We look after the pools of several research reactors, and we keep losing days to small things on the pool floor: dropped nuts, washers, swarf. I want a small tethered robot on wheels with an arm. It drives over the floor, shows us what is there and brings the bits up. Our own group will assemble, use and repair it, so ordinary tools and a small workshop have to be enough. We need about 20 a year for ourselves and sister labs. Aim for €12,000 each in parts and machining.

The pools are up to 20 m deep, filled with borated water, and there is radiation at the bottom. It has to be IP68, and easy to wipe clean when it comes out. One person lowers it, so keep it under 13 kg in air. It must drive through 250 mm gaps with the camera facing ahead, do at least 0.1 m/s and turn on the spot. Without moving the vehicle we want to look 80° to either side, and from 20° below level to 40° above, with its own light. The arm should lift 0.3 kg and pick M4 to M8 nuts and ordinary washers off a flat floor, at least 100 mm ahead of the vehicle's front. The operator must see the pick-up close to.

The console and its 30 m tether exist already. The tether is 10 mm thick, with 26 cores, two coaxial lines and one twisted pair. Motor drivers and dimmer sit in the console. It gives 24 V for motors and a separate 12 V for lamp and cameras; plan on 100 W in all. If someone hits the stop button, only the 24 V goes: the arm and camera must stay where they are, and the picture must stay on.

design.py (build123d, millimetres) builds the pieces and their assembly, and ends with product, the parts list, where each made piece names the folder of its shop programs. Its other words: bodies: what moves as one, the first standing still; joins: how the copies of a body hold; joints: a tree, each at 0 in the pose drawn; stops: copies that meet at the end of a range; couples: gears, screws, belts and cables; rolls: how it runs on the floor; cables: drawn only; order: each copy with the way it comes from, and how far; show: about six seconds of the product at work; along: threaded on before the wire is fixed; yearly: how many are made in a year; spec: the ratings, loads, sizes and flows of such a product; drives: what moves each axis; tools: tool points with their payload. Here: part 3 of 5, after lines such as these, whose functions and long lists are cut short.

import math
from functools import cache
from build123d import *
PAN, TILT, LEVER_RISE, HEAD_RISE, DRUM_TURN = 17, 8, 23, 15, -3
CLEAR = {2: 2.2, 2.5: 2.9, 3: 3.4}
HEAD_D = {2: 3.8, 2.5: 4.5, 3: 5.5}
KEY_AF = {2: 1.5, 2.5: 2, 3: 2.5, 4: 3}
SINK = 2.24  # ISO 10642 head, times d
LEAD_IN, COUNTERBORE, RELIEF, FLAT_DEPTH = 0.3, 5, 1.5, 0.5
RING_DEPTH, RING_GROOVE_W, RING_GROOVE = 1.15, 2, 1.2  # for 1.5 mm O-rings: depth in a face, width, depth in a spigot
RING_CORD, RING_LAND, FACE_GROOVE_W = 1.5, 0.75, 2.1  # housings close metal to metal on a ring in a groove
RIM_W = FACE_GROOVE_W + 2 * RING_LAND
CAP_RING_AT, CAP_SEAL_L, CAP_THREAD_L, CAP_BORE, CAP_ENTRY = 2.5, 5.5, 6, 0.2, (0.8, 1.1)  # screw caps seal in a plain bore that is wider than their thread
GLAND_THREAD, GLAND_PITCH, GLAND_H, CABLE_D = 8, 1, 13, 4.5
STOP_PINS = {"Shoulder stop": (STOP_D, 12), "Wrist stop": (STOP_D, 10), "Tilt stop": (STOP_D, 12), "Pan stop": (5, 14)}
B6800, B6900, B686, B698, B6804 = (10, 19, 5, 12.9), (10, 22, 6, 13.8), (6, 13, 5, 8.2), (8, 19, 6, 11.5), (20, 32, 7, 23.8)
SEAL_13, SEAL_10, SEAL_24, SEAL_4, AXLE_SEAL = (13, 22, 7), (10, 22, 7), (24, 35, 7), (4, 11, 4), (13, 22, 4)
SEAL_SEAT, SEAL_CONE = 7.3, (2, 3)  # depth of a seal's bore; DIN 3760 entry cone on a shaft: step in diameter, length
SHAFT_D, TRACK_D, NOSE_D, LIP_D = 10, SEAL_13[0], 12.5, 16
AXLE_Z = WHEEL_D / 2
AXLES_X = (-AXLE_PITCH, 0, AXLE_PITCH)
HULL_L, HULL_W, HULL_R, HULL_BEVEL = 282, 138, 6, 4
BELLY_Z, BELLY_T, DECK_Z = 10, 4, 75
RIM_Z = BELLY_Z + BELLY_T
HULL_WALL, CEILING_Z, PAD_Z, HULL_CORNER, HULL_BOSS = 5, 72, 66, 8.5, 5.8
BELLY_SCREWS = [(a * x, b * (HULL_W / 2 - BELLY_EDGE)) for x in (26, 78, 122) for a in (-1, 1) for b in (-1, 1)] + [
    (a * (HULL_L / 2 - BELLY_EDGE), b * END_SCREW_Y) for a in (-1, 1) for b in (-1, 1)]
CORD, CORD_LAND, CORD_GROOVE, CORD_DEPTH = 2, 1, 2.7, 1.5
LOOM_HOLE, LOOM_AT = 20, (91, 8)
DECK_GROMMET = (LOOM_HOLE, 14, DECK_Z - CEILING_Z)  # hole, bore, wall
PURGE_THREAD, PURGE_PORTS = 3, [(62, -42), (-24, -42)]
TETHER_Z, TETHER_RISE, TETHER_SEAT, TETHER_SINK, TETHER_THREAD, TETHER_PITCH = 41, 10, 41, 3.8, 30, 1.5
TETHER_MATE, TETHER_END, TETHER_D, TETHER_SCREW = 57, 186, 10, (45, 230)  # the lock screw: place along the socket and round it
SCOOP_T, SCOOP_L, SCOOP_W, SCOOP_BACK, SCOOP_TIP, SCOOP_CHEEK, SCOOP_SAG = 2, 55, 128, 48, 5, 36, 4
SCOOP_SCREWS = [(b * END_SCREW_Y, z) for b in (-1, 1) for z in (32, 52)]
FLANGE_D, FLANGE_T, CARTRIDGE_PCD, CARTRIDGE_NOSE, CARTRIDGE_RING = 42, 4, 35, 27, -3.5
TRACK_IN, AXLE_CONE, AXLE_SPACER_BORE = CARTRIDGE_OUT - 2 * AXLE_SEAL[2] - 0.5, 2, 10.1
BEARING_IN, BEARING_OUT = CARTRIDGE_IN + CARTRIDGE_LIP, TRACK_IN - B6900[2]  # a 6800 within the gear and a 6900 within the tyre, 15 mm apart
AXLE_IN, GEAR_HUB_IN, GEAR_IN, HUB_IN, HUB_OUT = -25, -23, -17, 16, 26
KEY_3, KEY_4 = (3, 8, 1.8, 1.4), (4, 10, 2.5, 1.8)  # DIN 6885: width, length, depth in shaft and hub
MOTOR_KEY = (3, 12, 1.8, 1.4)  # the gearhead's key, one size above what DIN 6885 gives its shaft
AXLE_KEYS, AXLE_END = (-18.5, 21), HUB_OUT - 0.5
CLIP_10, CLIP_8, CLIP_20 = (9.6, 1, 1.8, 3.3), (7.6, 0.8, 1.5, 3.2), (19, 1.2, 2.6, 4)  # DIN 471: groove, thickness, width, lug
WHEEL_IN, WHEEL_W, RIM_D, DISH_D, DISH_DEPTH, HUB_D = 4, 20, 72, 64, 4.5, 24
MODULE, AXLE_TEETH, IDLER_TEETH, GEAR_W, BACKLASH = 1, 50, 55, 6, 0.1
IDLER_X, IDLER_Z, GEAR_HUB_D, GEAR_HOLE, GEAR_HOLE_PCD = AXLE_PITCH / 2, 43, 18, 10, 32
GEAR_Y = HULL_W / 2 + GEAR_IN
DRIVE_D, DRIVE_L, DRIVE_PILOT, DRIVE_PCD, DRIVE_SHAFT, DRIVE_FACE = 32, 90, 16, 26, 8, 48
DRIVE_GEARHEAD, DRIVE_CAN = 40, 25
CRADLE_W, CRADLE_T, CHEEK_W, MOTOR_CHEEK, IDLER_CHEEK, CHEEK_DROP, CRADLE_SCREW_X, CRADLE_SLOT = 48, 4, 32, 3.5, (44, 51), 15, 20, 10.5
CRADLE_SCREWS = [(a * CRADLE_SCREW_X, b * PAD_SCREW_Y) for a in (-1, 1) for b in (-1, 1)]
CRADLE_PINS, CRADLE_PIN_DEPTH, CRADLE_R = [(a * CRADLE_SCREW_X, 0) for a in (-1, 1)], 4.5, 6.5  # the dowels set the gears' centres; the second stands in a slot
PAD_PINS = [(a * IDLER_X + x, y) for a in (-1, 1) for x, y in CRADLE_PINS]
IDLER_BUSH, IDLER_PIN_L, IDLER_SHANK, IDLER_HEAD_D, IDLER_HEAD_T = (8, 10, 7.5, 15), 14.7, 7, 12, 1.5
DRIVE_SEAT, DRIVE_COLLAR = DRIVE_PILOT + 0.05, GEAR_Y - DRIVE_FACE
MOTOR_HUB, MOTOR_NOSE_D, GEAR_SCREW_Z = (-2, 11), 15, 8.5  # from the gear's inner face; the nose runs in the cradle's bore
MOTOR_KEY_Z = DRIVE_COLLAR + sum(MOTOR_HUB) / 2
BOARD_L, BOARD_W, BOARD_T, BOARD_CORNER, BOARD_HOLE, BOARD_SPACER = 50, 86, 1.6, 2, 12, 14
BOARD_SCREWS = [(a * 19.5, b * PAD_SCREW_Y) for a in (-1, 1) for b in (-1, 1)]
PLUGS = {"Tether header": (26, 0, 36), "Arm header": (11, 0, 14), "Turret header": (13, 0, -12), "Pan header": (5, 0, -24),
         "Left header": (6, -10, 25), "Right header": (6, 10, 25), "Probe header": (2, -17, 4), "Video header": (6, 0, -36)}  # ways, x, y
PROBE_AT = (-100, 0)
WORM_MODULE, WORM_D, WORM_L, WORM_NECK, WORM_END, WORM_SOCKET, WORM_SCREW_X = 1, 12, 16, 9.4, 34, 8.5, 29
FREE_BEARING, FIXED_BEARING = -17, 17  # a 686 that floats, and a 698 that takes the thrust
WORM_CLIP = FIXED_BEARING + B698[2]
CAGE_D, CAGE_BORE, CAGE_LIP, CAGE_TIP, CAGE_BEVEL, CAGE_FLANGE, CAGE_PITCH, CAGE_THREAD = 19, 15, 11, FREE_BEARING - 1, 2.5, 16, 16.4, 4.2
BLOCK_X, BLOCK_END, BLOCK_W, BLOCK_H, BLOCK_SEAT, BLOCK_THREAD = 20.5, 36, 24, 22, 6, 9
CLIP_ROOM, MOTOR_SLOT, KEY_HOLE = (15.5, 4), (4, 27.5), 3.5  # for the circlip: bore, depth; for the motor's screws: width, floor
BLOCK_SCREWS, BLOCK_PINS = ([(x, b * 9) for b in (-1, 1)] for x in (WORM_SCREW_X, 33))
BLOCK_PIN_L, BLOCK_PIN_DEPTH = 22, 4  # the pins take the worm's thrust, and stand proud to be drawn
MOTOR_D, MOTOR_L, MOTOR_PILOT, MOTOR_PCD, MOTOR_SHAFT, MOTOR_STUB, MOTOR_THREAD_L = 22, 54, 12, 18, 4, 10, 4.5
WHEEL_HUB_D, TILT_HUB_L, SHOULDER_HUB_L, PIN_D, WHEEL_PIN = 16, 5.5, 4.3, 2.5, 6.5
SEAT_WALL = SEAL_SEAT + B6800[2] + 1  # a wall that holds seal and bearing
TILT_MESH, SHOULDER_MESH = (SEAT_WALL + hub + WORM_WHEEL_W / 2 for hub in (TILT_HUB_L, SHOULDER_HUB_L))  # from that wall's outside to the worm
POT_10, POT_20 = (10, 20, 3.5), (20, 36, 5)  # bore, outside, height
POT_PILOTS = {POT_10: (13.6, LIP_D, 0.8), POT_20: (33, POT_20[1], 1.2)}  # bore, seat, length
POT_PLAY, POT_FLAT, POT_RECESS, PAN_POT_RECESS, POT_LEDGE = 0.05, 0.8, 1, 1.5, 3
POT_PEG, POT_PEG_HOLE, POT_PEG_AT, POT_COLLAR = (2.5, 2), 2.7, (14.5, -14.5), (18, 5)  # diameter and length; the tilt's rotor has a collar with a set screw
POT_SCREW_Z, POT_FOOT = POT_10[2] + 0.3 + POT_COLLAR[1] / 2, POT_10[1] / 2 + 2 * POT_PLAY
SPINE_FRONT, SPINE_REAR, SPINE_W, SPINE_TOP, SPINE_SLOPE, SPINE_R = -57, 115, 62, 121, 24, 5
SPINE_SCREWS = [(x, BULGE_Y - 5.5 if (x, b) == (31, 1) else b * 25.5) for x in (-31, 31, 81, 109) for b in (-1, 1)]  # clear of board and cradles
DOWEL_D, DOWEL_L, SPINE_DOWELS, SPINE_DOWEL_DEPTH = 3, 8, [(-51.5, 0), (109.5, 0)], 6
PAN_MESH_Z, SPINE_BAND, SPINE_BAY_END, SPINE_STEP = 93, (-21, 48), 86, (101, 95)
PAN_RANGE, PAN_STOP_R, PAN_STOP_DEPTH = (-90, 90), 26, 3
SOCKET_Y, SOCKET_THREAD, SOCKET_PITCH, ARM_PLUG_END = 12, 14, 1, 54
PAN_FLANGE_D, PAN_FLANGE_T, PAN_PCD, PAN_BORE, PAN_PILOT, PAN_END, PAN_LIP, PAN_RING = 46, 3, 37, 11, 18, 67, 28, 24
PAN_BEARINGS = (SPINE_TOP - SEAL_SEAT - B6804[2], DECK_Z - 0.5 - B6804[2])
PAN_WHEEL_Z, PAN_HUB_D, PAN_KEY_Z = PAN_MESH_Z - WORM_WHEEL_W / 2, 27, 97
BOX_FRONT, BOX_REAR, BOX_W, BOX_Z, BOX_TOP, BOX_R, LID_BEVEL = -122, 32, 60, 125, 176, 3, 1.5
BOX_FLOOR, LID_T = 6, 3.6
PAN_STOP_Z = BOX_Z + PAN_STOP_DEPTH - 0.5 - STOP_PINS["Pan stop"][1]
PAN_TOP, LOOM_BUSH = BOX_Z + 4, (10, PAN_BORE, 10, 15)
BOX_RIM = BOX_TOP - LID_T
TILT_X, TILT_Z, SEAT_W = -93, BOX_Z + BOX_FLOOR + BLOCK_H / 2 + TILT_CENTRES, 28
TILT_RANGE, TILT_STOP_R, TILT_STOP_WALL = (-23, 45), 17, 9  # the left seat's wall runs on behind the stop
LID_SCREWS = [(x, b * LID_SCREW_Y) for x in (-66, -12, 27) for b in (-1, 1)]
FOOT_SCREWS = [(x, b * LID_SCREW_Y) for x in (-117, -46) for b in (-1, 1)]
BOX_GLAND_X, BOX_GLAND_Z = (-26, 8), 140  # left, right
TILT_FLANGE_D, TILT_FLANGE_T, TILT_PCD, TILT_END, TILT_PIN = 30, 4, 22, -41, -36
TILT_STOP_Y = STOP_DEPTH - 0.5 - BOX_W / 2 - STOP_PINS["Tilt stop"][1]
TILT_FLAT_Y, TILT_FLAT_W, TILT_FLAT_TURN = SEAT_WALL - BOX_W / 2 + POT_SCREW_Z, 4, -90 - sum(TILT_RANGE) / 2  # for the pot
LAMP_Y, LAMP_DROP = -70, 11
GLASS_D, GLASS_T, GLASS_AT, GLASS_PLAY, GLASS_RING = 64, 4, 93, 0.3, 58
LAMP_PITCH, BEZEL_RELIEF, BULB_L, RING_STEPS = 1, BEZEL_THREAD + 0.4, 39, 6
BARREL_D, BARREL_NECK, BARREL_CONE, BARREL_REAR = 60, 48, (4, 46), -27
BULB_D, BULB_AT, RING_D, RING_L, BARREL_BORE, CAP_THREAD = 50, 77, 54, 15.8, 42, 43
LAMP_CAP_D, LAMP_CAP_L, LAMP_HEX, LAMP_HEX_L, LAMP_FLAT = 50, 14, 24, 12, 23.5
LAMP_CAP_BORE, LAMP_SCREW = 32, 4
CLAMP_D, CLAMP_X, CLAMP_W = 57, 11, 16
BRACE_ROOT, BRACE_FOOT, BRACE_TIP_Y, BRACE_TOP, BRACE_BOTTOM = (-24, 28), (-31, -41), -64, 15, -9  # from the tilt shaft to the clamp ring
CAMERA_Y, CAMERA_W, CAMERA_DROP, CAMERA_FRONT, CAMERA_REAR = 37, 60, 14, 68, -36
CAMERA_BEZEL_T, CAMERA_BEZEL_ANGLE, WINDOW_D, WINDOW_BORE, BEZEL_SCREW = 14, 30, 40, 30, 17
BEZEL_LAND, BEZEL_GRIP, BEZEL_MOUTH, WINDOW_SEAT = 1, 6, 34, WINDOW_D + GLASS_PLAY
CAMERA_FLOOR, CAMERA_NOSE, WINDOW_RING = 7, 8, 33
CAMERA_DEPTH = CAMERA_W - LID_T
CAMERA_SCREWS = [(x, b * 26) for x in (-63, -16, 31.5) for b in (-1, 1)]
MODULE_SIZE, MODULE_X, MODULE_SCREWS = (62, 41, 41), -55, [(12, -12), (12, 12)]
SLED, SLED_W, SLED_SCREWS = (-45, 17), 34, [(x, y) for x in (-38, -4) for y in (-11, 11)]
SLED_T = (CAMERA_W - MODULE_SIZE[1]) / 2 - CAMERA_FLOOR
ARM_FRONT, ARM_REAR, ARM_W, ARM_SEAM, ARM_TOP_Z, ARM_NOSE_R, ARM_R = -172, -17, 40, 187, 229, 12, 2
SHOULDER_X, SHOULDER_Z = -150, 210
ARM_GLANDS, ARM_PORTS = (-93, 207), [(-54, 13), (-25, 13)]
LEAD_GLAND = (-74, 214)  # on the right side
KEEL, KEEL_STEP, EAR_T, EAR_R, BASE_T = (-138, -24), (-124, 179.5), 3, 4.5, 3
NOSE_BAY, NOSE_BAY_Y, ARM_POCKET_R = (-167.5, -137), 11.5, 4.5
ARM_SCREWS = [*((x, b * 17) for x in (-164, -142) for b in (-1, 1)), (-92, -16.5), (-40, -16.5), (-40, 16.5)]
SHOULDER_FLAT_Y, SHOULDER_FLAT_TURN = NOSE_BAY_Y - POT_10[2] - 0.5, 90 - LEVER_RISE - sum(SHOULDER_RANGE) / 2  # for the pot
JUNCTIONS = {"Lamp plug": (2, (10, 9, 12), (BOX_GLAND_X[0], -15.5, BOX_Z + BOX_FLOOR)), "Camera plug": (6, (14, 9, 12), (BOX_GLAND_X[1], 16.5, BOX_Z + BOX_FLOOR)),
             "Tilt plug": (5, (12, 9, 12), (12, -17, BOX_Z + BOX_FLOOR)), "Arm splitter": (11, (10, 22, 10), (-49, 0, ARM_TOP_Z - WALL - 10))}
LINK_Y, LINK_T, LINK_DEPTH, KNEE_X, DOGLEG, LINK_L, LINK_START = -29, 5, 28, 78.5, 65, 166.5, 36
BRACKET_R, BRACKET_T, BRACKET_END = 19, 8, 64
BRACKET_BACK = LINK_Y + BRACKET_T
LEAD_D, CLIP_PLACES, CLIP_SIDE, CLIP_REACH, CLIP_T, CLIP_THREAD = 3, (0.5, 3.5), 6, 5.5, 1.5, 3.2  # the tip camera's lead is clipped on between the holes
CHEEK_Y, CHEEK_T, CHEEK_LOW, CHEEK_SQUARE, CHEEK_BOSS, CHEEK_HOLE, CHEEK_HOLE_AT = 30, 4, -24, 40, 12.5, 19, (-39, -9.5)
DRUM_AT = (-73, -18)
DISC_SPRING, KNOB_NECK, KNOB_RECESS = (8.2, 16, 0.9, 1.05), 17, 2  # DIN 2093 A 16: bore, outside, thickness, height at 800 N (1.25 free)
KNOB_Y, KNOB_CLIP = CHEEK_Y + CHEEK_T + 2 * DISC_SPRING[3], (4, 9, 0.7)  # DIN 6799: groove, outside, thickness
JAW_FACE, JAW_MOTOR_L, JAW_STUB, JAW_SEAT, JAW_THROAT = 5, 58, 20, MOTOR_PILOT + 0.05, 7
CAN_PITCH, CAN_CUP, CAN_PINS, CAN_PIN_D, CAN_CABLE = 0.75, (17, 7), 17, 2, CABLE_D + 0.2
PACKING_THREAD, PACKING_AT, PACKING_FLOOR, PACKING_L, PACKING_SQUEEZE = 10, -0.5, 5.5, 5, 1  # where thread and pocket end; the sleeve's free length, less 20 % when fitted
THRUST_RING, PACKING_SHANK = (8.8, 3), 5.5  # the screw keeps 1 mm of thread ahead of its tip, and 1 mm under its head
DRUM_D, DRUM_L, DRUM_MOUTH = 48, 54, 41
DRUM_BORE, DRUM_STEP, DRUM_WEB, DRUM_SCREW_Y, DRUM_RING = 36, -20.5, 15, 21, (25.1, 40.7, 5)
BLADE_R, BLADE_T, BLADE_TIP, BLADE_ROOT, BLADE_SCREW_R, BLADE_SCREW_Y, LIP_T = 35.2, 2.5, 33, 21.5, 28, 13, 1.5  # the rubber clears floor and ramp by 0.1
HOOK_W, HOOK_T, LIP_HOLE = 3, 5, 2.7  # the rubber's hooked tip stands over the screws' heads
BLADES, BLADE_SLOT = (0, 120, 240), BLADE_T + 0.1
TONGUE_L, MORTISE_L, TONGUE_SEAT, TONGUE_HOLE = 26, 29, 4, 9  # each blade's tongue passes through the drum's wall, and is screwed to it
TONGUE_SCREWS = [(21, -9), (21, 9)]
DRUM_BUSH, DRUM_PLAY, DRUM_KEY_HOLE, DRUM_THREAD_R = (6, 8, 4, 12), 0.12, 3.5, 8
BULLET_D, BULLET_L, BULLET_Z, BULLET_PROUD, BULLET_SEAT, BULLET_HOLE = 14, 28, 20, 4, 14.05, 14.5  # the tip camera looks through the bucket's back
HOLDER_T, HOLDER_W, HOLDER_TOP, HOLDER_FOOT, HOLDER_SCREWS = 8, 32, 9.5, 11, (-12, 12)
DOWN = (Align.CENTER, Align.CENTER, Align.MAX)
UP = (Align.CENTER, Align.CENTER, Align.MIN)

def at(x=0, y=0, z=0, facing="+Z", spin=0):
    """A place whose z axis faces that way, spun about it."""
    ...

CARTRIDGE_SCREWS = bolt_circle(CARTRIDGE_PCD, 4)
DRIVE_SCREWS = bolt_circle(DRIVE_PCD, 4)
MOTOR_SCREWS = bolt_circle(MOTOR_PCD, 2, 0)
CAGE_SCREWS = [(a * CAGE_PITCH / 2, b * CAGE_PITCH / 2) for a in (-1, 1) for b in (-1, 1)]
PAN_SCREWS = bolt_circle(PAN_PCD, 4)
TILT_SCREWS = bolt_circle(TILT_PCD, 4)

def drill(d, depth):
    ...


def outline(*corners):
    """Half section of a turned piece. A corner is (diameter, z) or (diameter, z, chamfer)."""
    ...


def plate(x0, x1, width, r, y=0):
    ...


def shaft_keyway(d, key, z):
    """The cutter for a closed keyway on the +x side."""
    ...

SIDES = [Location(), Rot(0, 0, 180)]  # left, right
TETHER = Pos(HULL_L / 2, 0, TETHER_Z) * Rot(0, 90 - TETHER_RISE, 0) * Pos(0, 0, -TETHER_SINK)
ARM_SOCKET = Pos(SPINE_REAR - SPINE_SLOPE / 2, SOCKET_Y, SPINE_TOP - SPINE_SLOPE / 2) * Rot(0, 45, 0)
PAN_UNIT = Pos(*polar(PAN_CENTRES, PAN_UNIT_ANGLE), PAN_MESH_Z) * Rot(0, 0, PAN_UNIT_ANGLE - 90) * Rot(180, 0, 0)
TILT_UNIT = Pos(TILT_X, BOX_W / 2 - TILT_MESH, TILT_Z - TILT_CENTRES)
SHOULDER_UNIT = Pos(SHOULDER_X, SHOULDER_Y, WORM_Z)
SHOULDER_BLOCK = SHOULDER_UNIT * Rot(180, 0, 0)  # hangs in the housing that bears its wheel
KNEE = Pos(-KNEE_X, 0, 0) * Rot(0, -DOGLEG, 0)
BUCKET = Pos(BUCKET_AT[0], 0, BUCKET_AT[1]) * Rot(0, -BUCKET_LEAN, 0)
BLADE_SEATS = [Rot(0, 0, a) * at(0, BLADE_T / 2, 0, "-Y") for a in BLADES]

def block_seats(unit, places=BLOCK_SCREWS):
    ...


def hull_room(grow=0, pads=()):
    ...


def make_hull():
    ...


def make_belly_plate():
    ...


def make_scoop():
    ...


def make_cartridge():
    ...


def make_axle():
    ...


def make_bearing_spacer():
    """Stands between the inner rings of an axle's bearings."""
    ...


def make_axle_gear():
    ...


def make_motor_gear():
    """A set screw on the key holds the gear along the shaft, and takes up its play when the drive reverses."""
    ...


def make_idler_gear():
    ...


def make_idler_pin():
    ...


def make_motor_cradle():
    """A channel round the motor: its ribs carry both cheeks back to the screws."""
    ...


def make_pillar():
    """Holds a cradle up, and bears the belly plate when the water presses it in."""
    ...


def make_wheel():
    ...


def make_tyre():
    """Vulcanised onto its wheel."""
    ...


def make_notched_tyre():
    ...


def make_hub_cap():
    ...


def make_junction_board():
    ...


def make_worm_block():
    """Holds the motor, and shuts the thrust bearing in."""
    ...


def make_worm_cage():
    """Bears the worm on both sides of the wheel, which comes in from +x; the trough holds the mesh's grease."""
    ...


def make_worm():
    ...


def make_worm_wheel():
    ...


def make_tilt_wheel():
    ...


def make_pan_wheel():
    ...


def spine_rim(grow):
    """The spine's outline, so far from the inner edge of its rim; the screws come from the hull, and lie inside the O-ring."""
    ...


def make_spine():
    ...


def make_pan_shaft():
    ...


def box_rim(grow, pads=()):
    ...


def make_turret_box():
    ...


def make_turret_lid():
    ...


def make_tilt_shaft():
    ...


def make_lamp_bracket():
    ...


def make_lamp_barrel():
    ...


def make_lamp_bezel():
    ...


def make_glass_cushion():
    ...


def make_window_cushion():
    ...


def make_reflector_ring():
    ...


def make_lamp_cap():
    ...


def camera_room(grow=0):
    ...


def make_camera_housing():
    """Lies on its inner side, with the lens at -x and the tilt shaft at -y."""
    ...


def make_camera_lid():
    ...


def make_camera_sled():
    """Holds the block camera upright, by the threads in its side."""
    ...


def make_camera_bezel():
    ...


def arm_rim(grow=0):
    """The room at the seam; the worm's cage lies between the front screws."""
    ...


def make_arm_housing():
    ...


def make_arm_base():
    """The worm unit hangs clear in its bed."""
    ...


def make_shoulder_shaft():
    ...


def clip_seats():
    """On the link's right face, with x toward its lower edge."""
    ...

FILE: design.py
def make_drum():
    half, spigot = DRUM_L / 2, DRUM_BUSH[0] - DRUM_PLAY
    shoulder = CHEEK_Y - 1.2
    with BuildPart() as drum:
        revolve(outline((DRUM_MOUTH, -half, LEAD_IN), (DRUM_D, -half, 0.5), (DRUM_D, half, 0.5), (11, half), (11, shoulder), (spigot, shoulder), (spigot, CHEEK_Y + CHEEK_T, 0.5), (0, CHEEK_Y + CHEEK_T),
                        (0, JAW_FACE + JAW_STUB + 1.5), (MOTOR_SHAFT, JAW_FACE + JAW_STUB + 1.5), (MOTOR_SHAFT, DRUM_WEB), (DRUM_BORE, DRUM_WEB),
                        (DRUM_BORE, DRUM_STEP), (DRUM_MOUTH, DRUM_STEP)), Axis.Z)
        for blade in BLADE_SEATS:
            with Locations(blade * Pos(BLADE_ROOT, 0, 0)):
                Box(DRUM_D / 2, DRUM_L, BLADE_SLOT, align=(Align.MIN, Align.CENTER, Align.MIN), mode=Mode.SUBTRACT)
            with BuildSketch(blade * at(BLADE_ROOT, 0, BLADE_SLOT / 2, "-X")):
                SlotOverall(MORTISE_L, BLADE_SLOT, rotation=90)
            extrude(amount=BLADE_ROOT - DRUM_BORE / 2 + 1, mode=Mode.SUBTRACT)
            with Locations(*[blade * at(x, y, -TONGUE_SEAT, "-Z") for x, y in TONGUE_SCREWS]):
                drill(CLEAR[2.5], TONGUE_HOLE)
                Cylinder(COUNTERBORE / 2, DRUM_D / 2, align=UP, mode=Mode.SUBTRACT)
        with Locations(at(-DRUM_D / 2, 0, DRUM_SCREW_Y, "-X")):  # set screw
            drill(3, DRUM_D / 2)
            drill(DRUM_KEY_HOLE, DRUM_D / 2 - DRUM_THREAD_R)
    return drum.part


def make_drum_ring():
    """Floats between the can and the drum's mouth, and keeps knocks off the motor's shaft."""
    bore, d, length = DRUM_RING
    with BuildPart() as bush:
        revolve(outline((bore, 0), (d, 0), (d, length, LEAD_IN), (bore, length)), Axis.Z)
    return bush.part


def make_blade():
    with BuildPart() as blade:
        with BuildSketch():
            with Locations(((BLADE_ROOT + BLADE_TIP) / 2, 0)):
                Rectangle(BLADE_TIP - BLADE_ROOT, DRUM_L)
            with Locations((DRUM_BORE / 2, 0)):
                Rectangle(BLADE_ROOT - DRUM_BORE / 2, TONGUE_L, align=(Align.MIN, Align.CENTER))
            with Locations((BLADE_SCREW_R, -BLADE_SCREW_Y), (BLADE_SCREW_R, BLADE_SCREW_Y), *TONGUE_SCREWS):
                Circle(2.5 / 2, mode=Mode.SUBTRACT)
        extrude(amount=BLADE_T)
    return blade.part


def lip_section():
    """Corners along and off the blade."""
    root, hook = DRUM_D / 2 + 0.2, BLADE_R - HOOK_W
    return [(root, 0), (BLADE_TIP, 0), (BLADE_R, HOOK_T), (hook, HOOK_T), (hook, LIP_T), (root, LIP_T)]


def make_blade_lip():
    """It is fast at its root only: the hook gives way over a washer, and leans on the steel when it pushes or grips."""
    with BuildPart() as lip:
        with BuildSketch(Plane.XZ):
            Polygon(*lip_section(), align=None)
        extrude(amount=DRUM_L / 2, both=True)
        with Locations(*[(BLADE_SCREW_R, side * BLADE_SCREW_Y, LIP_T) for side in (-1, 1)]):
            drill(LIP_HOLE, LIP_T)
    return lip.part


def make_camera_holder():
    """Lies on the bucket's back; the set screw is underneath, at +x."""
    with BuildPart() as holder:
        with BuildSketch():
            add(plate(-HOLDER_TOP, HOLDER_FOOT, HOLDER_W, 3))
            Circle(BULLET_SEAT / 2, mode=Mode.SUBTRACT)
            with Locations(*[(0, y) for y in HOLDER_SCREWS]):
                Circle(3 / 2, mode=Mode.SUBTRACT)
        extrude(amount=HOLDER_T)
        with Locations(at(HOLDER_FOOT, 0, HOLDER_T / 2, "+X")):
            drill(3, HOLDER_FOOT)
    return holder.part


# Bought parts


def key_socket(d, top, depth):
    with BuildPart() as socket:
        with BuildSketch(Plane.XY.offset(top)):
            RegularPolygon(KEY_AF[d] / 2, 6, major_radius=False)
        extrude(amount=-depth)
    return socket.part


def turned(*corners):
    with BuildPart() as part:
        revolve(outline(*corners), Axis.Z)
    return part.part


def ring(bore, d, z0, z1):
    return turned((bore, z0), (d, z0), (d, z1), (bore, z1))


@cache
def make_screw(standard, d, length):
    """ISO 4762 cap, ISO 7380 button, ISO 10642 countersunk or ISO 4026 set screw."""
    top, head = {4762: (d, [(HEAD_D.get(d), 0), (HEAD_D.get(d), d, 0.1 * d)]), 7380: (0.55 * d, [(1.9 * d, 0), (1.9 * d, 0.08 * d), (1.5 * d, 0.36 * d), (d, 0.55 * d)]),
                 10642: (0, [(SINK * d, 0)]), 4026: (0, [])}[standard]
    neck = -(SINK - 1) * d / 2 if standard == 10642 else 0
    with BuildPart() as screw:
        revolve(outline((0, -length), (d, -length, 0.1 * d), (d, neck), *head, (0, top)), Axis.Z)
        add(key_socket({4762: d, 4026: max(d - 1.5, 2)}.get(standard, d - 0.5 if d < 4 else 3), top, 0.4 * d), mode=Mode.SUBTRACT)
    return screw.part


def make_inner_ring(size):
    return turned((size[0], 0, 0.15), (size[3], 0), (size[3], size[2]), (size[0], size[2], 0.15))


def make_outer_ring(size):
    return turned((size[3] + 0.4, 0), (size[1], 0, 0.15), (size[1], size[2], 0.15), (size[3] + 0.4, size[2]))


def make_seal(size):
    """The open, sprung side faces the water at +z."""
    d, h, w = size[0], size[1] - size[0], size[2]
    section = [(0.93, 0), (1, 0.1), (1, 0.9), (0.93, 1), (0.72, 1), (0.72, 0.28), (0.42, 0.28), (0.5, 0.88), (0.32, 0.95), (0, 0.76), (0, 0.68), (0.29, 0.28), (0.3, 0)]
    return turned(*[(d + a * h, b * w) for a, b in section])


def make_o_ring(bore, cord):
    with BuildPart() as o_ring:
        Torus((bore + cord) / 2, cord / 2)
    return o_ring.part


def laid_ring(room, d):
    """An O-ring that follows an outline."""
    path = room.wire()
    with BuildPart() as cord:
        with BuildSketch(Plane(path @ 0, z_dir=path % 0)):
            Circle(d / 2)
        sweep(path=path)
    return cord.part


def make_belly_cord():
    return laid_ring(hull_room(CORD_LAND + CORD_GROOVE / 2), CORD)


def make_rim_cord(edge):
    return laid_ring(edge(RIM_W / 2), RING_CORD)


def make_disc_spring():
    """Stands on its outer edge."""
    bore, d, t, height = DISC_SPRING
    return turned((d, 0), (d, t), (bore, height), (bore, height - t))


def make_knob_clip():
    groove, d, t = KNOB_CLIP
    with BuildPart() as clip:
        with BuildSketch():
            Circle(d / 2)
            Circle(groove / 2, mode=Mode.SUBTRACT)
            Rectangle(d, 0.85 * groove, align=(Align.MIN, Align.CENTER), mode=Mode.SUBTRACT)
        extrude(amount=t)
    return clip.part

def make_lead_clip():
    with BuildPart() as clip:
        with BuildSketch(Plane.XZ):
            with Locations((-2.5, 0)):
                Rectangle(CLIP_REACH + 2.5, CLIP_T, align=(Align.MIN, Align.MIN))
            with Locations((CLIP_REACH, LEAD_D / 2 + 1)):
                Circle(LEAD_D / 2 + 1)
                Circle(LEAD_D / 2, mode=Mode.SUBTRACT)
        extrude(amount=2.5, both=True)
        with Locations((0, 0, CLIP_T)):
            drill(CLEAR[2.5], CLIP_T)
    return clip.part


def make_packing_screw():
    """Its tip lies on z = 0, the head up."""
    shank = PACKING_SHANK
    with BuildPart() as screw:
        Cylinder(PACKING_THREAD / 2, shank, align=UP)
        with BuildSketch(Plane.XY.offset(shank)):
            RegularPolygon(5.5, 6, major_radius=False)
        extrude(amount=2)
        Cylinder(CAN_CABLE / 2, shank + 2, align=UP, mode=Mode.SUBTRACT)
    return screw.part


def make_key(key):
    """Lies on the floor of its keyway, along x."""
    with BuildPart() as bar:
        with BuildSketch():
            SlotOverall(key[1], key[0])
        extrude(amount=key[0])
    return bar.part


def key_place(d, key, z):
    return at(d / 2 - key[2], 0, z, "+X")


def make_circlip(clip):
    groove, t, width, lug = clip
    with BuildPart() as circlip:
        with BuildSketch():
            with Locations((0, 0.2 * width)):
                Circle(groove / 2 + 0.8 * width)
            with Locations((-2.7, -0.3 * groove), (2.7, -0.3 * groove)):
                Rectangle(3, groove / 2 + lug, align=(Align.CENTER, Align.MAX))
            Circle(groove / 2 + lug, mode=Mode.INTERSECT)
            Circle(groove / 2, mode=Mode.SUBTRACT)
            Rectangle(2.4, groove, align=(Align.CENTER, Align.MAX), mode=Mode.SUBTRACT)
        extrude(amount=t)
    return circlip.part


def make_pin(d, length):
    return turned((0, 0), (d, 0, LEAD_IN), (d, length, LEAD_IN), (0, length))


def make_spring_pin(length):
    with BuildPart() as pin:
        revolve(outline((1.5, 0), (PIN_D, 0, 0.3), (PIN_D, -length, 0.3), (1.5, -length)), Axis.Z)
        Box(0.4, PIN_D, length, align=(Align.CENTER, Align.MAX, Align.MAX), mode=Mode.SUBTRACT)
    return pin.part


def make_bush(size):
    bore, d, length, flange = size
    return turned((bore, 1), (flange, 1), (flange, 0), (d, 0), (d, 1 - length, 0.3), (bore, 1 - length))


def make_gear_motor(d, gearbox, can, length, pilot, screws, thread, depth, shaft):
    """The face lies on z = 0, the motor runs down."""
    with BuildPart() as motor:
        revolve(outline((shaft + 0.2, 1.5), (pilot, 1.5, 0.3), (pilot, 0), (d, 0, 0.4), (d, -gearbox, 0.4), (can, -gearbox), (can, -length, 0.8), (0, -length), (0, -4.2), (shaft + 0.2, -4.2)), Axis.Z)
        with Locations(*screws):
            drill(thread, depth)
    return motor.part


def make_motor_shaft(stub):
    with BuildPart() as shaft:
        revolve(outline((0, -4), (MOTOR_SHAFT, -4), (MOTOR_SHAFT, stub, 0.3), (0, stub)), Axis.Z)
        with Locations((0, FLAT_DEPTH - MOTOR_SHAFT / 2, stub)):
            Box(MOTOR_SHAFT, 1, 6 if stub > 10 else 5, align=(Align.CENTER, Align.MAX, Align.MAX), mode=Mode.SUBTRACT)
    return shaft.part


def make_drive_shaft():
    collar, end = (DRIVE_COLLAR + z for z in MOTOR_HUB)
    with BuildPart() as shaft:
        revolve(outline((0, -4), (10, -4), (10, collar), (DRIVE_SHAFT, collar), (DRIVE_SHAFT, end, 0.3), (0, end)), Axis.Z)
        add(shaft_keyway(DRIVE_SHAFT, MOTOR_KEY, MOTOR_KEY_Z), mode=Mode.SUBTRACT)
    return shaft.part


def make_pot_body(size):
    """Lies on z = 0; the terminals and the track's gap are at the square end, toward +x."""
    (bore, d, height), (hollow, pilot, length) = size, POT_PILOTS[size]
    with BuildPart() as body:
        with BuildSketch():
            Circle(d / 2)
            Rectangle(d / 2, d, align=(Align.MIN, Align.CENTER))
            Circle(bore / 2 + 1.6, mode=Mode.SUBTRACT)
        extrude(amount=height)
        revolve(outline((hollow, -length), (pilot - POT_PLAY, -length, 0.2), (pilot - POT_PLAY, 0), (hollow, 0)), Axis.Z)
        if size == POT_20:
            with Locations(POT_PEG_AT):
                Cylinder(POT_PEG[0] / 2, POT_PEG[1], align=DOWN)
    return body.part


def make_pot_rotor(size):
    """Its bore has a flat toward +x."""
    bore, low, high = size[0] - 0.1, 0.4, size[2] - 0.4
    with BuildPart() as rotor:
        with BuildSketch(Plane.XY.offset(low)):
            Circle(size[0] / 2 + 1.5)
        extrude(amount=high - low)
        with BuildSketch(Plane.XY.offset(low)):
            Circle(bore / 2)
            with Locations((size[0] / 2 - POT_FLAT, 0)):
                Rectangle(bore, bore, align=(Align.MIN, Align.CENTER), mode=Mode.SUBTRACT)
        extrude(amount=high - low, mode=Mode.SUBTRACT)
        chamfer(rotor.edges(Select.LAST).filter_by(Plane.XY), LEAD_IN)
    return rotor.part


def make_tilt_pot_rotor():
    """A round bore passes the seal's track; the set screw comes from +x."""
    (d, length), hub = POT_COLLAR, SHAFT_D + 3
    with BuildPart() as rotor:
        revolve(outline((SHAFT_D, 0.4), (hub, 0.4), (hub, POT_SCREW_Z - length / 2), (d, POT_SCREW_Z - length / 2), (d, POT_SCREW_Z + length / 2),
                        (SHAFT_D, POT_SCREW_Z + length / 2, LEAD_IN)), Axis.Z)
        with Locations(at(d / 2, 0, POT_SCREW_Z, "+X")):
            drill(3, d / 2)
    return rotor.part


def make_grommet(hole, bore, wall):
    """Lies in a wall from z = 0 up."""
    lip, rim = 0.1 * hole, 1.2 * hole
    return turned((bore, -lip), (rim, -lip, 0.3), (rim, 0), (hole, 0), (hole, wall), (rim, wall), (rim, wall + lip, 0.3), (bore, wall + lip))


def make_gland():
    with BuildPart() as gland:
        revolve(outline((CABLE_D + 0.1, -3.5), (GLAND_THREAD, -3.5), (GLAND_THREAD, GLAND_H - 3), (9.5, GLAND_H - 3), (9.5, GLAND_H, 1.5), (CABLE_D + 0.1, GLAND_H)), Axis.Z)
        for z, height in ((0, 3), (5, 5)):
            with BuildSketch(Plane.XY.offset(z)):
                RegularPolygon(5, 6, major_radius=False)
                Circle(CABLE_D / 2 + 0.05, mode=Mode.SUBTRACT)
            extrude(amount=height)
    return gland.part


def make_tether_socket():
    with BuildPart() as socket:
        add(turned((0, -13), (22, -13), (22, -10), (TETHER_THREAD, -10, 0.8), (TETHER_THREAD, 0), (32.4, 0), (32.4, 1.5), (37.8, 1.5), (37.8, 0), (TETHER_SEAT, 0, 0.5),
                   (TETHER_SEAT, TETHER_MATE - 5), (46, TETHER_MATE - 5, 0.8), (46, TETHER_MATE, 0.8), (36, TETHER_MATE), (36, TETHER_MATE + 12, 0.8), (0, TETHER_MATE + 12)))
        with Locations(at(0, 0, TETHER_SCREW[0], spin=TETHER_SCREW[1]) * at(TETHER_SEAT / 2 - 0.2, 0, 0, "+X")):  # the head of its lock screw
            Cylinder(2, 1.2, align=UP)
    return socket.part


def make_tether_plug():
    return turned((36, TETHER_MATE + 1), (44, TETHER_MATE + 1, 1), (44, 76, 1.5), (38, 76), (38, 148, 2), (24, 148), (24, TETHER_END, 2), (TETHER_D + 0.2, TETHER_END),
                  (TETHER_D + 0.2, 170), (0, 170), (0, TETHER_MATE + 12), (36, TETHER_MATE + 12))


def make_arm_socket():
    return turned((0, -12), (10, -12), (10, -7), (SOCKET_THREAD, -7, 0.6), (SOCKET_THREAD, 0), (21, 0), (21, 5, 0.8), (SOCKET_THREAD, 5), (SOCKET_THREAD, 14, 0.6), (0, 14))


def make_arm_plug():
    with BuildPart() as plug:
        add(turned((SOCKET_THREAD, 7), (18, 7, 0.8), (18, 13), (16.5, 13), (16.5, 15), (18, 15), (18, 22, 1), (13, 22), (13, 38, 1), (8, 38), (8, 44), (10, 44, 0.6),
                   (10, ARM_PLUG_END, 1.5), (CABLE_D + 0.1, ARM_PLUG_END), (CABLE_D + 0.1, 48), (0, 48), (0, 14), (SOCKET_THREAD, 14)))
        with Locations((0, 0, 7)):  # the ribs of its coupling nut
            with PolarLocations(9, 18):
                Box(0.8, 1, 15, align=UP, mode=Mode.SUBTRACT)
    return plug.part


def header_size(ways):
    """A 2.54 box header for the tether, JST PH for the rest; header and plug are drawn as one."""
    return (40.6, 9, 13) if ways == 26 else (2 * ways + 1.9, 4.5, 8)


def make_header(ways):
    length, width, height = header_size(ways)
    with BuildPart() as header:
        Box(length, width, height - 2, align=UP)
        Box(length - 1, width - 1, height, align=UP)
    return header.part


def make_junction(name):
    with BuildPart() as junction:
        Box(*JUNCTIONS[name][1], align=UP)
        chamfer(junction.edges().filter_by(Axis.Z), 1)
    return junction.part


def make_leak_probe():
    with BuildPart() as probe:
        Box(16, 10, 2, align=UP)
        with Locations((-5, 0, 2)):
            Box(6, 8, 3, align=UP)
    return probe.part


def make_bulb():
    with BuildPart() as bulb:
        revolve(outline((0, 0), (18, 0, 1), (18, 9), (34, 20), (43, 29), (47, BULB_L - 2), (BULB_D, BULB_L - 2), (BULB_D, BULB_L), (45, BULB_L), (40, 29), (31, 21), (15, 12),
                        (7, 12), (7, 27, 2), (0, 27)), Axis.Z)
        with Locations((-2.665, 0), (2.665, 0)):  # GU5.3
            Cylinder(0.75, 7, align=DOWN)
    return bulb.part


def make_bulb_socket():
    with BuildPart() as socket:
        Cylinder(8.5, 10, align=DOWN)
        with Locations((-2.665, 0), (2.665, 0)):
            drill(1.5, 8)
    return socket.part


def make_block_camera():
    """Its side lies on z = 0 and its foot faces +y, which is down; the lens looks toward -x."""
    length, width, height = MODULE_SIZE
    with BuildPart() as camera:
        with Locations((MODULE_X + 8, 0, 0)):
            Box(length - 8, height - 2, width, align=(Align.MIN, Align.CENTER, Align.MIN))
        with Locations((MODULE_X + length / 2, height / 2, width / 2)):
            Box(20, 1, 20, align=(Align.CENTER, Align.MAX, Align.CENTER))
        with Locations(at(MODULE_X + 8, 0, width / 2, "-X")):
            Cylinder(15, 11, align=UP)
        with Locations(at(MODULE_X - 3, 0, width / 2, "-X")):
            drill(22, 2)
        with Locations(*[at(x, y, 0, "-Z") for x, y in SLED_SCREWS]):
            drill(2.5, MOTOR_THREAD_L)
    return camera.part


def make_bullet_camera():
    return turned((0, 0), (5, 0), (5, 4), (BULLET_D, 4, 1), (BULLET_D, BULLET_L, 0.5), (9, BULLET_L), (9, BULLET_L - 1), (0, BULLET_L - 1))


def mesh_spin(spin, a, b, teeth_a, teeth_b):
    """The turn of the gear at b that puts it in mesh with the one at a."""
    line = math.degrees(math.atan2(b[1] - a[1], b[0] - a[0]))
    return (line + 180 - 180 / teeth_b + (line - spin) * teeth_a / teeth_b) % (360 / teeth_b)


TRAIN = [((k * IDLER_X, IDLER_Z if k % 2 else AXLE_Z), IDLER_TEETH if k % 2 else AXLE_TEETH) for k in range(-2, 3)]
SPINS = [0]
for (a, teeth_a), (b, teeth_b) in zip(TRAIN, TRAIN[1:]):
    SPINS.append(mesh_spin(SPINS[-1], a, b, teeth_a, teeth_b))

STUBS = [side * at(x, -HULL_W / 2, AXLE_Z, "-Y") for side in SIDES for x in AXLES_X]
AXLES = [stub * Rot(0, 0, spin) for stub, spin in zip(STUBS, SPINS[::2] * 2)]
CRADLES = [side * Pos(-IDLER_X, 0, IDLER_Z) for side in SIDES]
DRIVES = [cradle * at(0, -DRIVE_FACE, 0, "-Y") for cradle in CRADLES]
DRIVE_SHAFTS = [drive * Rot(0, 0, SPINS[1]) for drive in DRIVES]
IDLERS = [side * at(IDLER_X, -GEAR_Y, IDLER_Z, "-Y", SPINS[3]) for side in SIDES]
BOARD = at(0, 0, PAD_Z - BOARD_SPACER, "-Z")
TURRET = Rot(0, 0, PAN)
UNITS = [PAN_UNIT, TURRET * TILT_UNIT, TURRET * SHOULDER_UNIT]
BLOCKS = [*UNITS[:2], TURRET * SHOULDER_BLOCK]
WORMS = [unit * at(facing="+X", spin=180) for unit in UNITS]
CAGES = [WORMS[0] * Rot(0, 0, -90), *WORMS[1:]]
TILTED = TURRET * Pos(TILT_X, 0, TILT_Z) * Rot(0, TILT, 0)
LAMP = TILTED * at(0, LAMP_Y, -LAMP_DROP, "-X")
CAMERA = TILTED * at(0, CAMERA_Y, -CAMERA_DROP, "+Y")
LENS = CAMERA * at(-CAMERA_FRONT, 0, CAMERA_W / 2, "-X")
SEATS = [TURRET * at(TILT_X, BOX_W / 2, TILT_Z, "+Y"), TURRET * at(TILT_X, -BOX_W / 2, TILT_Z, "-Y"), TURRET * at(SHOULDER_X, -ARM_W / 2, SHOULDER_Z, "-Y")]
WORM_WHEELS = [SEATS[0] * at(0, 0, -TILT_MESH, spin=90), SEATS[2] * at(0, 0, -SHOULDER_MESH, spin=-90)]
LEVER = TURRET * Pos(SHOULDER_X, 0, SHOULDER_Z) * Rot(0, LEVER_RISE, 0)
POTS = [TURRET * at(TILT_X, SEAT_WALL - BOX_W / 2, TILT_Z, "+Y", 90), TURRET * at(SHOULDER_X, NOSE_BAY_Y, SHOULDER_Z, "-Y", 90)]
ROTORS = [TILTED * at(0, SEAT_WALL - BOX_W / 2, 0, "+Y", TILT_FLAT_TURN), LEVER * at(0, NOSE_BAY_Y, 0, "-Y", -SHOULDER_FLAT_TURN)]
BRACKET = LEVER * at(0, BRACKET_BACK, 0, "-Y")
HEAD = LEVER * KNEE * Pos(-LINK_L, 0, 0) * Rot(0, HEAD_RISE - LEVER_RISE + DOGLEG, 0)
NEAR, FAR = HEAD * at(0, -CHEEK_Y, 0, "-Y"), HEAD * at(0, CHEEK_Y + CHEEK_T, 0, "-Y")
CAN = HEAD * at(DRUM_AT[0], 0, DRUM_AT[1], "+Y")
DRUM = CAN * Rot(0, 0, 180 + DRUM_TURN)
BLADE_PLACES = [DRUM * blade for blade in BLADE_SEATS]
HOLDER = HEAD * BUCKET * at(0, 0, BULLET_Z, "+X")
CLIPS = [BRACKET * Pos(0, 0, BRACKET_T - LINK_T) * place for place in clip_seats()]
GLANDS = [TURRET * at(BOX_GLAND_X[0], -BOX_W / 2, BOX_GLAND_Z, "-Y"), TURRET * at(BOX_GLAND_X[1], BOX_W / 2, BOX_GLAND_Z, "+Y"),
          LAMP * at(LAMP_FLAT, 0, BARREL_REAR - LAMP_CAP_L / 2, "+X"), CAMERA * at(-CAMERA_REAR, 0, CAMERA_W / 2, "+X")]
BLACK_GLANDS = [TURRET * at(ARM_GLANDS[0], 0, ARM_TOP_Z), TURRET * at(ARM_REAR, 0, ARM_GLANDS[1], "+X"), TURRET * at(LEAD_GLAND[0], ARM_W / 2, LEAD_GLAND[1], "+Y")]
BEARINGS_6800 = [*[axle * Pos(0, 0, BEARING_IN) for axle in AXLES], *[s * Pos(0, 0, -SEAL_SEAT - B6800[2]) for s in SEATS]]
BEARINGS_686 = [*[worm * Pos(0, 0, FREE_BEARING) for worm in WORMS], POTS[1] * Pos(0, 0, -B686[2] - POT_RECESS)]

SCREWS = {"Belly screw": (10642, 3, 10), "Scoop screw": (7380, 3, 6), "Cartridge screw": (4762, 3, 8), "Cradle screw": (4762, 3, 8), "Drive screw": (10642, 3, 8),
          "Board screw": (4762, 3, 20), "Spine screw": (4762, 3, 10), "Motor screw": (4762, 2, 12), "Cage screw": (4762, 2, 8), "Block screw": (4762, 2.5, 25),
          "Tilt block screw": (4762, 2.5, 20), "Coupling screw": (4026, 3, 3), "Pan screw": (10642, 3, 6), "Lid screw": (7380, 3, 10), "Foot screw": (4762, 3, 12),
          "Tilt screw": (10642, 2.5, 8), "Lamp screw": (4026, LAMP_SCREW, 5), "Module screw": (4762, 2.5, 6), "Sled screw": (10642, 2.5, 6), "Camera screw": (7380, 2.5, 8),
          "Bezel screw": (4762, 2.5, 10), "Base screw": (4762, 2.5, 8), "Shoulder screw": (7380, 2.5, 8), "Link screw": (7380, 2.5, 8), "Clip screw": (7380, 2.5, 4),
          "Wrist screw": (10642, 2.5, 6), "Can screw": (4762, 3, 8), "Jaw motor screw": (4762, 2, 10), "Drum screw": (4026, 3, 6), "Blade screw": (7380, 2.5, 4),
          "Bucket screw": (10642, 3, 8), "Cheek screw": (7380, 3, 8), "Holder screw": (7380, 3, 8), "Bullet screw": (4026, 3, 4), "Tongue screw": (7380, 2.5, 8),
          "Gear screw": (4026, 3, 4), "Pot screw": (4026, 3, 5)}


def screws(name, frame, points, z=0, facing="+Z"):
    return [frame * at(x, y, z, facing) * make_screw(*SCREWS[name]) for x, y in points]


def set_screw(name, frame, r, z):
    """Comes from +x; its tip bears at radius r."""
    return frame * at(r + SCREWS[name][2], 0, z, "+X") * make_screw(*SCREWS[name])


def placed(places, piece, offset=Location()):
    return [place * offset * piece for place in places]


if __name__ == "__main__":
    world = Location()
    tyre_at = Pos(0, 0, WHEEL_IN + WHEEL_W / 2)
    motor_at = at(BLOCK_END, facing="-X")
    assembly = Compound(children=[
        world * make_hull(),  # Hull-1
        Pos(0, 0, BELLY_Z) * make_belly_plate(),  # Belly plate-1
        Pos(0, 0, RIM_Z + CORD_DEPTH / 2) * make_belly_cord(),  # Belly O-ring-1
        *screws("Belly screw", world, BELLY_SCREWS, BELLY_Z, "-Z"),  # Belly screw
        *placed([*[Pos(x, y, DECK_Z) for x, y in PURGE_PORTS], *[TURRET * Pos(x, y, ARM_TOP_Z) for x, y in ARM_PORTS]], make_screw(7380, PURGE_THREAD, DECK_Z - CEILING_Z)),  # Purge plug
        Pos(-HULL_L / 2, 0, BELLY_Z) * make_scoop(),  # Scoop-1
        *[at(-HULL_L / 2 - SCOOP_T, y, z, "-X") * make_screw(*SCREWS["Scoop screw"]) for y, z in SCOOP_SCREWS],  # Scoop screw
        TETHER * make_tether_socket(),  # Tether socket-1
        TETHER * Pos(0, 0, 0.75) * make_o_ring(33, 2),  # Tether O-ring-1
        TETHER * make_tether_plug(),  # Tether plug-1
        *placed(STUBS, make_cartridge()),  # Cartridge
        *placed(STUBS, make_o_ring(25.1, 1.5), Pos(0, 0, CARTRIDGE_RING)),  # Cartridge O-ring
        *[s for stub in STUBS for s in screws("Cartridge screw", stub, CARTRIDGE_SCREWS, FLANGE_T)],  # Cartridge screw
        *placed(BEARINGS_6800, make_outer_ring(B6800)),  # Bearing 6800 outer
        *placed(BEARINGS_6800, make_inner_ring(B6800)),  # Bearing 6800 inner
        *placed(AXLES, make_bearing_spacer(), Pos(0, 0, BEARING_IN + B6800[2])),  # Bearing spacer
        *placed(AXLES, make_outer_ring(B6900), Pos(0, 0, BEARING_OUT)),  # Bearing 6900 outer
        *placed(AXLES, make_inner_ring(B6900), Pos(0, 0, BEARING_OUT)),  # Bearing 6900 inner
        *placed([stub * Pos(0, 0, TRACK_IN + k * AXLE_SEAL[2]) for stub in STUBS for k in (0, 1)], make_seal(AXLE_SEAL)),  # Axle seal
        *placed(SEATS[::2], make_seal(SEAL_13), Pos(0, 0, -SEAL_13[2])),  # Seal 13
        *placed(AXLES, make_axle()),  # Axle
        *placed([axle * key_place(SHAFT_D, KEY_3, z) for axle in AXLES for z in AXLE_KEYS], make_key(KEY_3)),  # Axle key
        *placed(AXLES, make_axle_gear(), Pos(0, 0, GEAR_IN)),  # Axle gear
        *placed(AXLES, make_circlip(CLIP_10), Pos(0, 0, GEAR_HUB_IN - CLIP_10[1])),  # Axle circlip
        *placed(AXLES, make_wheel(), Pos(0, 0, WHEEL_IN)),  # Wheel
        *placed([AXLES[k] for k in (0, 2, 3, 5)], make_tyre(), tyre_at),  # Tyre
        *placed(AXLES[1::3], make_notched_tyre(), tyre_at),  # Notched tyre
        *placed(AXLES, make_hub_cap(), Pos(0, 0, HUB_OUT)),  # Hub cap
        *placed(CRADLES, make_motor_cradle()),  # Motor cradle
        *placed([Pos(x, y, PAD_Z + CRADLE_PIN_DEPTH - DOWEL_L) for x, y in PAD_PINS], make_pin(DOWEL_D, DOWEL_L)),  # Cradle dowel
        *[s for cradle in CRADLES for s in screws("Cradle screw", cradle, CRADLE_SCREWS[:2], PAD_Z - CRADLE_T - IDLER_Z, "-Z")],  # Cradle screw
        *placed([cradle * Pos(x, y, PAD_Z - CRADLE_T - IDLER_Z) for cradle in CRADLES for x, y in CRADLE_SCREWS[2:]], make_pillar()),  # Pillar
        *placed(DRIVES, make_gear_motor(DRIVE_D, DRIVE_GEARHEAD, DRIVE_CAN, DRIVE_L, DRIVE_PILOT, DRIVE_SCREWS, 3, 5.5, 10)),  # Drive motor
        *placed(DRIVE_SHAFTS, make_drive_shaft()),  # Drive motor shaft
        *[s for drive in DRIVES for s in screws("Drive screw", drive, DRIVE_SCREWS, MOTOR_CHEEK)],  # Drive screw
        *placed(DRIVE_SHAFTS, make_key(MOTOR_KEY), key_place(DRIVE_SHAFT, MOTOR_KEY, MOTOR_KEY_Z)),  # Motor key
        *placed(DRIVE_SHAFTS, make_motor_gear(), Pos(0, 0, DRIVE_COLLAR)),  # Motor gear
        *[set_screw("Gear screw", shaft, DRIVE_SHAFT / 2 - MOTOR_KEY[2] + MOTOR_KEY[0], DRIVE_COLLAR + GEAR_SCREW_Z) for shaft in DRIVE_SHAFTS],  # Gear screw
        *placed(IDLERS, make_idler_gear()),  # Idler gear
        *placed(IDLERS, make_bush(IDLER_BUSH), at(facing="-Z")),  # Idler bush
        *placed(IDLERS, make_idler_pin(), Pos(0, 0, IDLER_CHEEK[0] - GEAR_Y)),  # Idler pin
        BOARD * make_junction_board(),  # Junction board-1
        *placed([BOARD * Pos(x, y, 0) for x, y in BOARD_SCREWS], ring(3.2, 6, -BOARD_SPACER, 0)),  # Board spacer
        *screws("Board screw", BOARD, BOARD_SCREWS, BOARD_T),  # Board screw
        BOARD * Pos(*PLUGS["Tether header"][1:], BOARD_T) * make_header(26),  # Tether header-1
        BOARD * Pos(*PLUGS["Arm header"][1:], BOARD_T) * make_header(11),  # Arm header-1
        BOARD * Pos(*PLUGS["Turret header"][1:], BOARD_T) * make_header(13),  # Turret header-1
        BOARD * Pos(*PLUGS["Pan header"][1:], BOARD_T) * make_header(5),  # Pan header-1
        BOARD * Pos(*PLUGS["Left header"][1:], BOARD_T) * make_header(6),  # Left header-1
        BOARD * Pos(*PLUGS["Right header"][1:], BOARD_T) * make_header(6),  # Right header-1
        BOARD * Pos(*PLUGS["Probe header"][1:], BOARD_T) * make_header(2),  # Probe header-1
        BOARD * Pos(*PLUGS["Video header"][1:], BOARD_T) * make_header(6),  # Video header-1
        Pos(*PROBE_AT, RIM_Z) * make_leak_probe(),  # Leak probe-1
        Pos(*LOOM_AT, CEILING_Z) * make_grommet(*DECK_GROMMET),  # Deck grommet-1
        world * make_spine(),  # Spine-1
        Pos(0, 0, DECK_Z + RING_DEPTH / 2) * make_rim_cord(spine_rim),  # Spine O-ring-1
        Pos(PAN_STOP_R, 0, PAN_STOP_Z) * make_pin(*STOP_PINS["Pan stop"]),  # Pan stop-1
        *screws("Spine screw", world, SPINE_SCREWS, CEILING_Z, "-Z"),  # Spine screw
        *placed([Pos(x, y, CEILING_Z) for x, y in SPINE_DOWELS], make_pin(DOWEL_D, DOWEL_L)),  # Spine dowel
        ARM_SOCKET * make_arm_socket(),  # Arm socket-1
        ARM_SOCKET * make_arm_plug(),  # Arm plug-1
        *placed([Pos(0, 0, z) for z in PAN_BEARINGS], make_outer_ring(B6804)),  # Bearing 6804 outer
        *placed([Pos(0, 0, z) for z in PAN_BEARINGS], make_inner_ring(B6804)),  # Bearing 6804 inner
        Pos(0, 0, SPINE_TOP - SEAL_24[2]) * make_seal(SEAL_24),  # Pan seal-1
        Pos(0, 0, DECK_Z) * make_pot_body(POT_20),  # Pan pot-1
        TURRET * at(0, 0, DECK_Z, spin=180) * make_pot_rotor(POT_20),  # Pan pot rotor-1
        TURRET * make_pan_shaft(),  # Pan shaft-1
        *placed([at(0, 0, PAN_END, "-Z"), at(0, 0, PAN_TOP)], make_bush(LOOM_BUSH)),  # Loom bush
        TURRET * key_place(B6804[0], KEY_4, PAN_KEY_Z) * make_key(KEY_4),  # Pan key-1
        TURRET * Pos(0, 0, PAN_MESH_Z) * make_pan_wheel(),  # Pan wheel-1
        TURRET * at(0, 0, PAN_WHEEL_Z - CLIP_20[1]) * make_circlip(CLIP_20),  # Pan circlip-1
        *screws("Pan screw", TURRET, PAN_SCREWS, BOX_Z - PAN_FLANGE_T, "-Z"),  # Pan screw
        Pos(0, 0, BOX_Z + RING_DEPTH / 2) * make_o_ring(PAN_RING, 1.5),  # Pan O-ring-1
        *placed(BLOCKS, make_worm_block()),  # Worm block
        *placed(CAGES, make_worm_cage()),  # Worm cage
        *[s for cage in CAGES for s in screws("Cage screw", cage, CAGE_SCREWS, CAGE_FLANGE, "-Z")],  # Cage screw
        *placed(WORMS, make_worm()),  # Worm
        *placed(BEARINGS_686, make_outer_ring(B686)),  # Bearing 686 outer
        *placed(BEARINGS_686, make_inner_ring(B686)),  # Bearing 686 inner
        *placed(WORMS, make_outer_ring(B698), Pos(0, 0, FIXED_BEARING)),  # Bearing 698 outer
        *placed(WORMS, make_inner_ring(B698), Pos(0, 0, FIXED_BEARING)),  # Bearing 698 inner
        *placed(WORMS, make_circlip(CLIP_8), Pos(0, 0, WORM_CLIP)),  # Worm circlip
        *[s for worm in WORMS for s in screws("Coupling screw", worm, [(0, MOTOR_SHAFT / 2 - FLAT_DEPTH + 3)], WORM_SCREW_X, "+Y")],  # Coupling screw
        *placed(UNITS, make_gear_motor(MOTOR_D, 24, MOTOR_D - 0.4, MOTOR_L, MOTOR_PILOT, MOTOR_SCREWS, 2, MOTOR_THREAD_L, MOTOR_SHAFT), motor_at),  # Worm motor
        *placed(UNITS, make_motor_shaft(MOTOR_STUB), motor_at),  # Worm motor shaft
        *[s for unit in UNITS for s in screws("Motor screw", unit * at(MOTOR_SLOT[1], facing="-X"), MOTOR_SCREWS)],  # Motor screw
        *[s for block in BLOCKS[::2] for s in screws("Block screw", block, BLOCK_SCREWS, BLOCK_SEAT)],  # Block screw
        *screws("Tilt block screw", BLOCKS[1], BLOCK_SCREWS, BLOCK_SEAT),  # Tilt block screw

        *placed([place for block in BLOCKS for place in block_seats(block, BLOCK_PINS)], make_spring_pin(BLOCK_PIN_L), Pos(0, 0, BLOCK_PIN_L - BLOCK_PIN_DEPTH + 0.5)),  # Block pin
        TURRET * make_turret_box(),  # Turret box-1
        TURRET * Pos(0, 0, BOX_RIM - RING_DEPTH / 2) * make_rim_cord(box_rim),  # Turret O-ring-1
        TURRET * Pos(0, 0, BOX_TOP - LID_T) * make_turret_lid(),  # Turret lid-1
        *screws("Lid screw", TURRET, LID_SCREWS, BOX_TOP),  # Lid screw
        SEATS[1] * Pos(0, 0, -SEAL_10[2]) * make_seal(SEAL_10),  # Seal 10-1
        WORM_WHEELS[0] * make_tilt_wheel(),  # Tilt wheel-1
        WORM_WHEELS[1] * make_worm_wheel(),  # Worm wheel-1
        *placed(WORM_WHEELS, make_spring_pin(WHEEL_HUB_D), at(WHEEL_HUB_D / 2, 0, WHEEL_PIN, "+X")),  # Wheel pin
        POTS[0] * make_pot_body(POT_10),  # Tilt pot-1
        ROTORS[0] * make_tilt_pot_rotor(),  # Tilt pot rotor-1
        set_screw("Pot screw", ROTORS[0], SHAFT_D / 2 - POT_FLAT, POT_SCREW_Z),  # Pot screw-1
        POTS[1] * make_pot_body(POT_10),  # Pot-1
        ROTORS[1] * make_pot_rotor(POT_10),  # Pot rotor-1
        *placed(GLANDS, make_gland()),  # Gland
        TILTED * at(facing="+Y") * make_tilt_shaft(),  # Tilt shaft-1
        *screws("Tilt screw", TILTED * at(facing="+Y"), TILT_SCREWS, CAMERA_Y - TILT_FLANGE_T, "-Z"),  # Tilt screw
        TILTED * make_lamp_bracket(),  # Lamp bracket-1
        TILTED * at(TILT_STOP_R, TILT_STOP_Y, 0, "+Y") * make_pin(*STOP_PINS["Tilt stop"]),  # Tilt stop-1
        TILTED * Pos(0, TILT_PIN, BRACE_TOP) * make_spring_pin(BRACE_TOP - BRACE_BOTTOM),  # Lamp pin-1
        LAMP * at(-BARREL_NECK / 2 + 0.025 - 5, 0, -CLAMP_X, "-X") * make_screw(*SCREWS["Lamp screw"]),  # Lamp screw-1
        LAMP * make_lamp_barrel(),  # Lamp barrel-1
        LAMP * make_lamp_bezel(),  # Lamp bezel-1
        LAMP * Pos(0, 0, GLASS_AT) * turned((0, 0), (GLASS_D, 0, 0.3), (GLASS_D, GLASS_T, 0.3), (0, GLASS_T)),  # Lamp glass-1
        LAMP * Pos(0, 0, GLASS_AT + GLASS_T - 0.05) * make_glass_cushion(),  # Glass cushion-1
        LAMP * Pos(0, 0, GLASS_AT - 0.75) * make_o_ring(GLASS_RING, 2),  # Glass O-ring-1
        LAMP * Pos(0, 0, BULB_AT) * make_reflector_ring(),  # Reflector ring-1
        LAMP * Pos(0, 0, BULB_AT - BULB_L) * make_bulb(),  # Bulb-1
        LAMP * Pos(0, 0, BULB_AT - BULB_L) * make_bulb_socket(),  # Bulb socket-1
        LAMP * Pos(0, 0, BARREL_REAR) * make_lamp_cap(),  # Lamp cap-1
        LAMP * Pos(0, 0, BARREL_REAR + CAP_RING_AT) * make_o_ring(40.5, 1.5),  # Lamp O-ring-1
        CAMERA * make_camera_housing(),  # Camera housing-1
        CAMERA * Pos(0, 0, CAMERA_DEPTH - RING_DEPTH / 2) * make_rim_cord(camera_room),  # Camera O-ring-1
        CAMERA * Pos(0, 0, CAMERA_W - LID_T) * make_camera_lid(),  # Camera lid-1
        *screws("Camera screw", CAMERA, CAMERA_SCREWS, CAMERA_W),  # Camera screw
        CAMERA * Pos(0, 0, CAMERA_FLOOR) * make_camera_sled(),  # Camera sled-1
        CAMERA * Pos(0, 0, CAMERA_FLOOR + SLED_T) * make_block_camera(),  # Main camera-1
        *screws("Sled screw", CAMERA, SLED_SCREWS, CAMERA_FLOOR, "-Z"),  # Sled screw
        *screws("Module screw", CAMERA, MODULE_SCREWS, CAMERA_FLOOR + SLED_T),  # Module screw
        LENS * make_camera_bezel(),  # Camera bezel-1
        LENS * turned((0, 0), (WINDOW_D, 0, 0.3), (WINDOW_D, GLASS_T, 0.3), (0, GLASS_T)),  # Camera window-1
        LENS * Pos(0, 0, GLASS_T - 0.05) * make_window_cushion(),  # Window cushion-1
        LENS * Pos(0, 0, -RING_DEPTH / 2) * make_o_ring(WINDOW_RING, 1.5),  # Window O-ring-1
        *screws("Bezel screw", LENS, [(a * BEZEL_SCREW, b * BEZEL_SCREW) for a in (-1, 1) for b in (-1, 1)], BEZEL_GRIP),  # Bezel screw
        TURRET * make_arm_base(),  # Arm base-1
        TURRET * Pos(0, 0, ARM_SEAM + RING_DEPTH / 2) * make_rim_cord(arm_rim),  # Arm O-ring-1
        TURRET * make_arm_housing(),  # Arm housing-1
        *screws("Base screw", TURRET, ARM_SCREWS, ARM_SEAM - BASE_T, "-Z"),  # Base screw
        *screws("Foot screw", TURRET, FOOT_SCREWS, BOX_TOP + EAR_T),  # Foot screw
        *placed(BLACK_GLANDS, make_gland()),  # Black gland
        TURRET * Pos(*JUNCTIONS["Lamp plug"][2]) * make_junction("Lamp plug"),  # Lamp plug-1
        TURRET * Pos(*JUNCTIONS["Camera plug"][2]) * make_junction("Camera plug"),  # Camera plug-1
        TURRET * Pos(*JUNCTIONS["Tilt plug"][2]) * make_junction("Tilt plug"),  # Tilt plug-1
        TURRET * Pos(*JUNCTIONS["Arm splitter"][2]) * make_junction("Arm splitter"),  # Arm splitter-1
        LEVER * at(facing="+Y") * make_shoulder_shaft(),  # Shoulder shaft-1
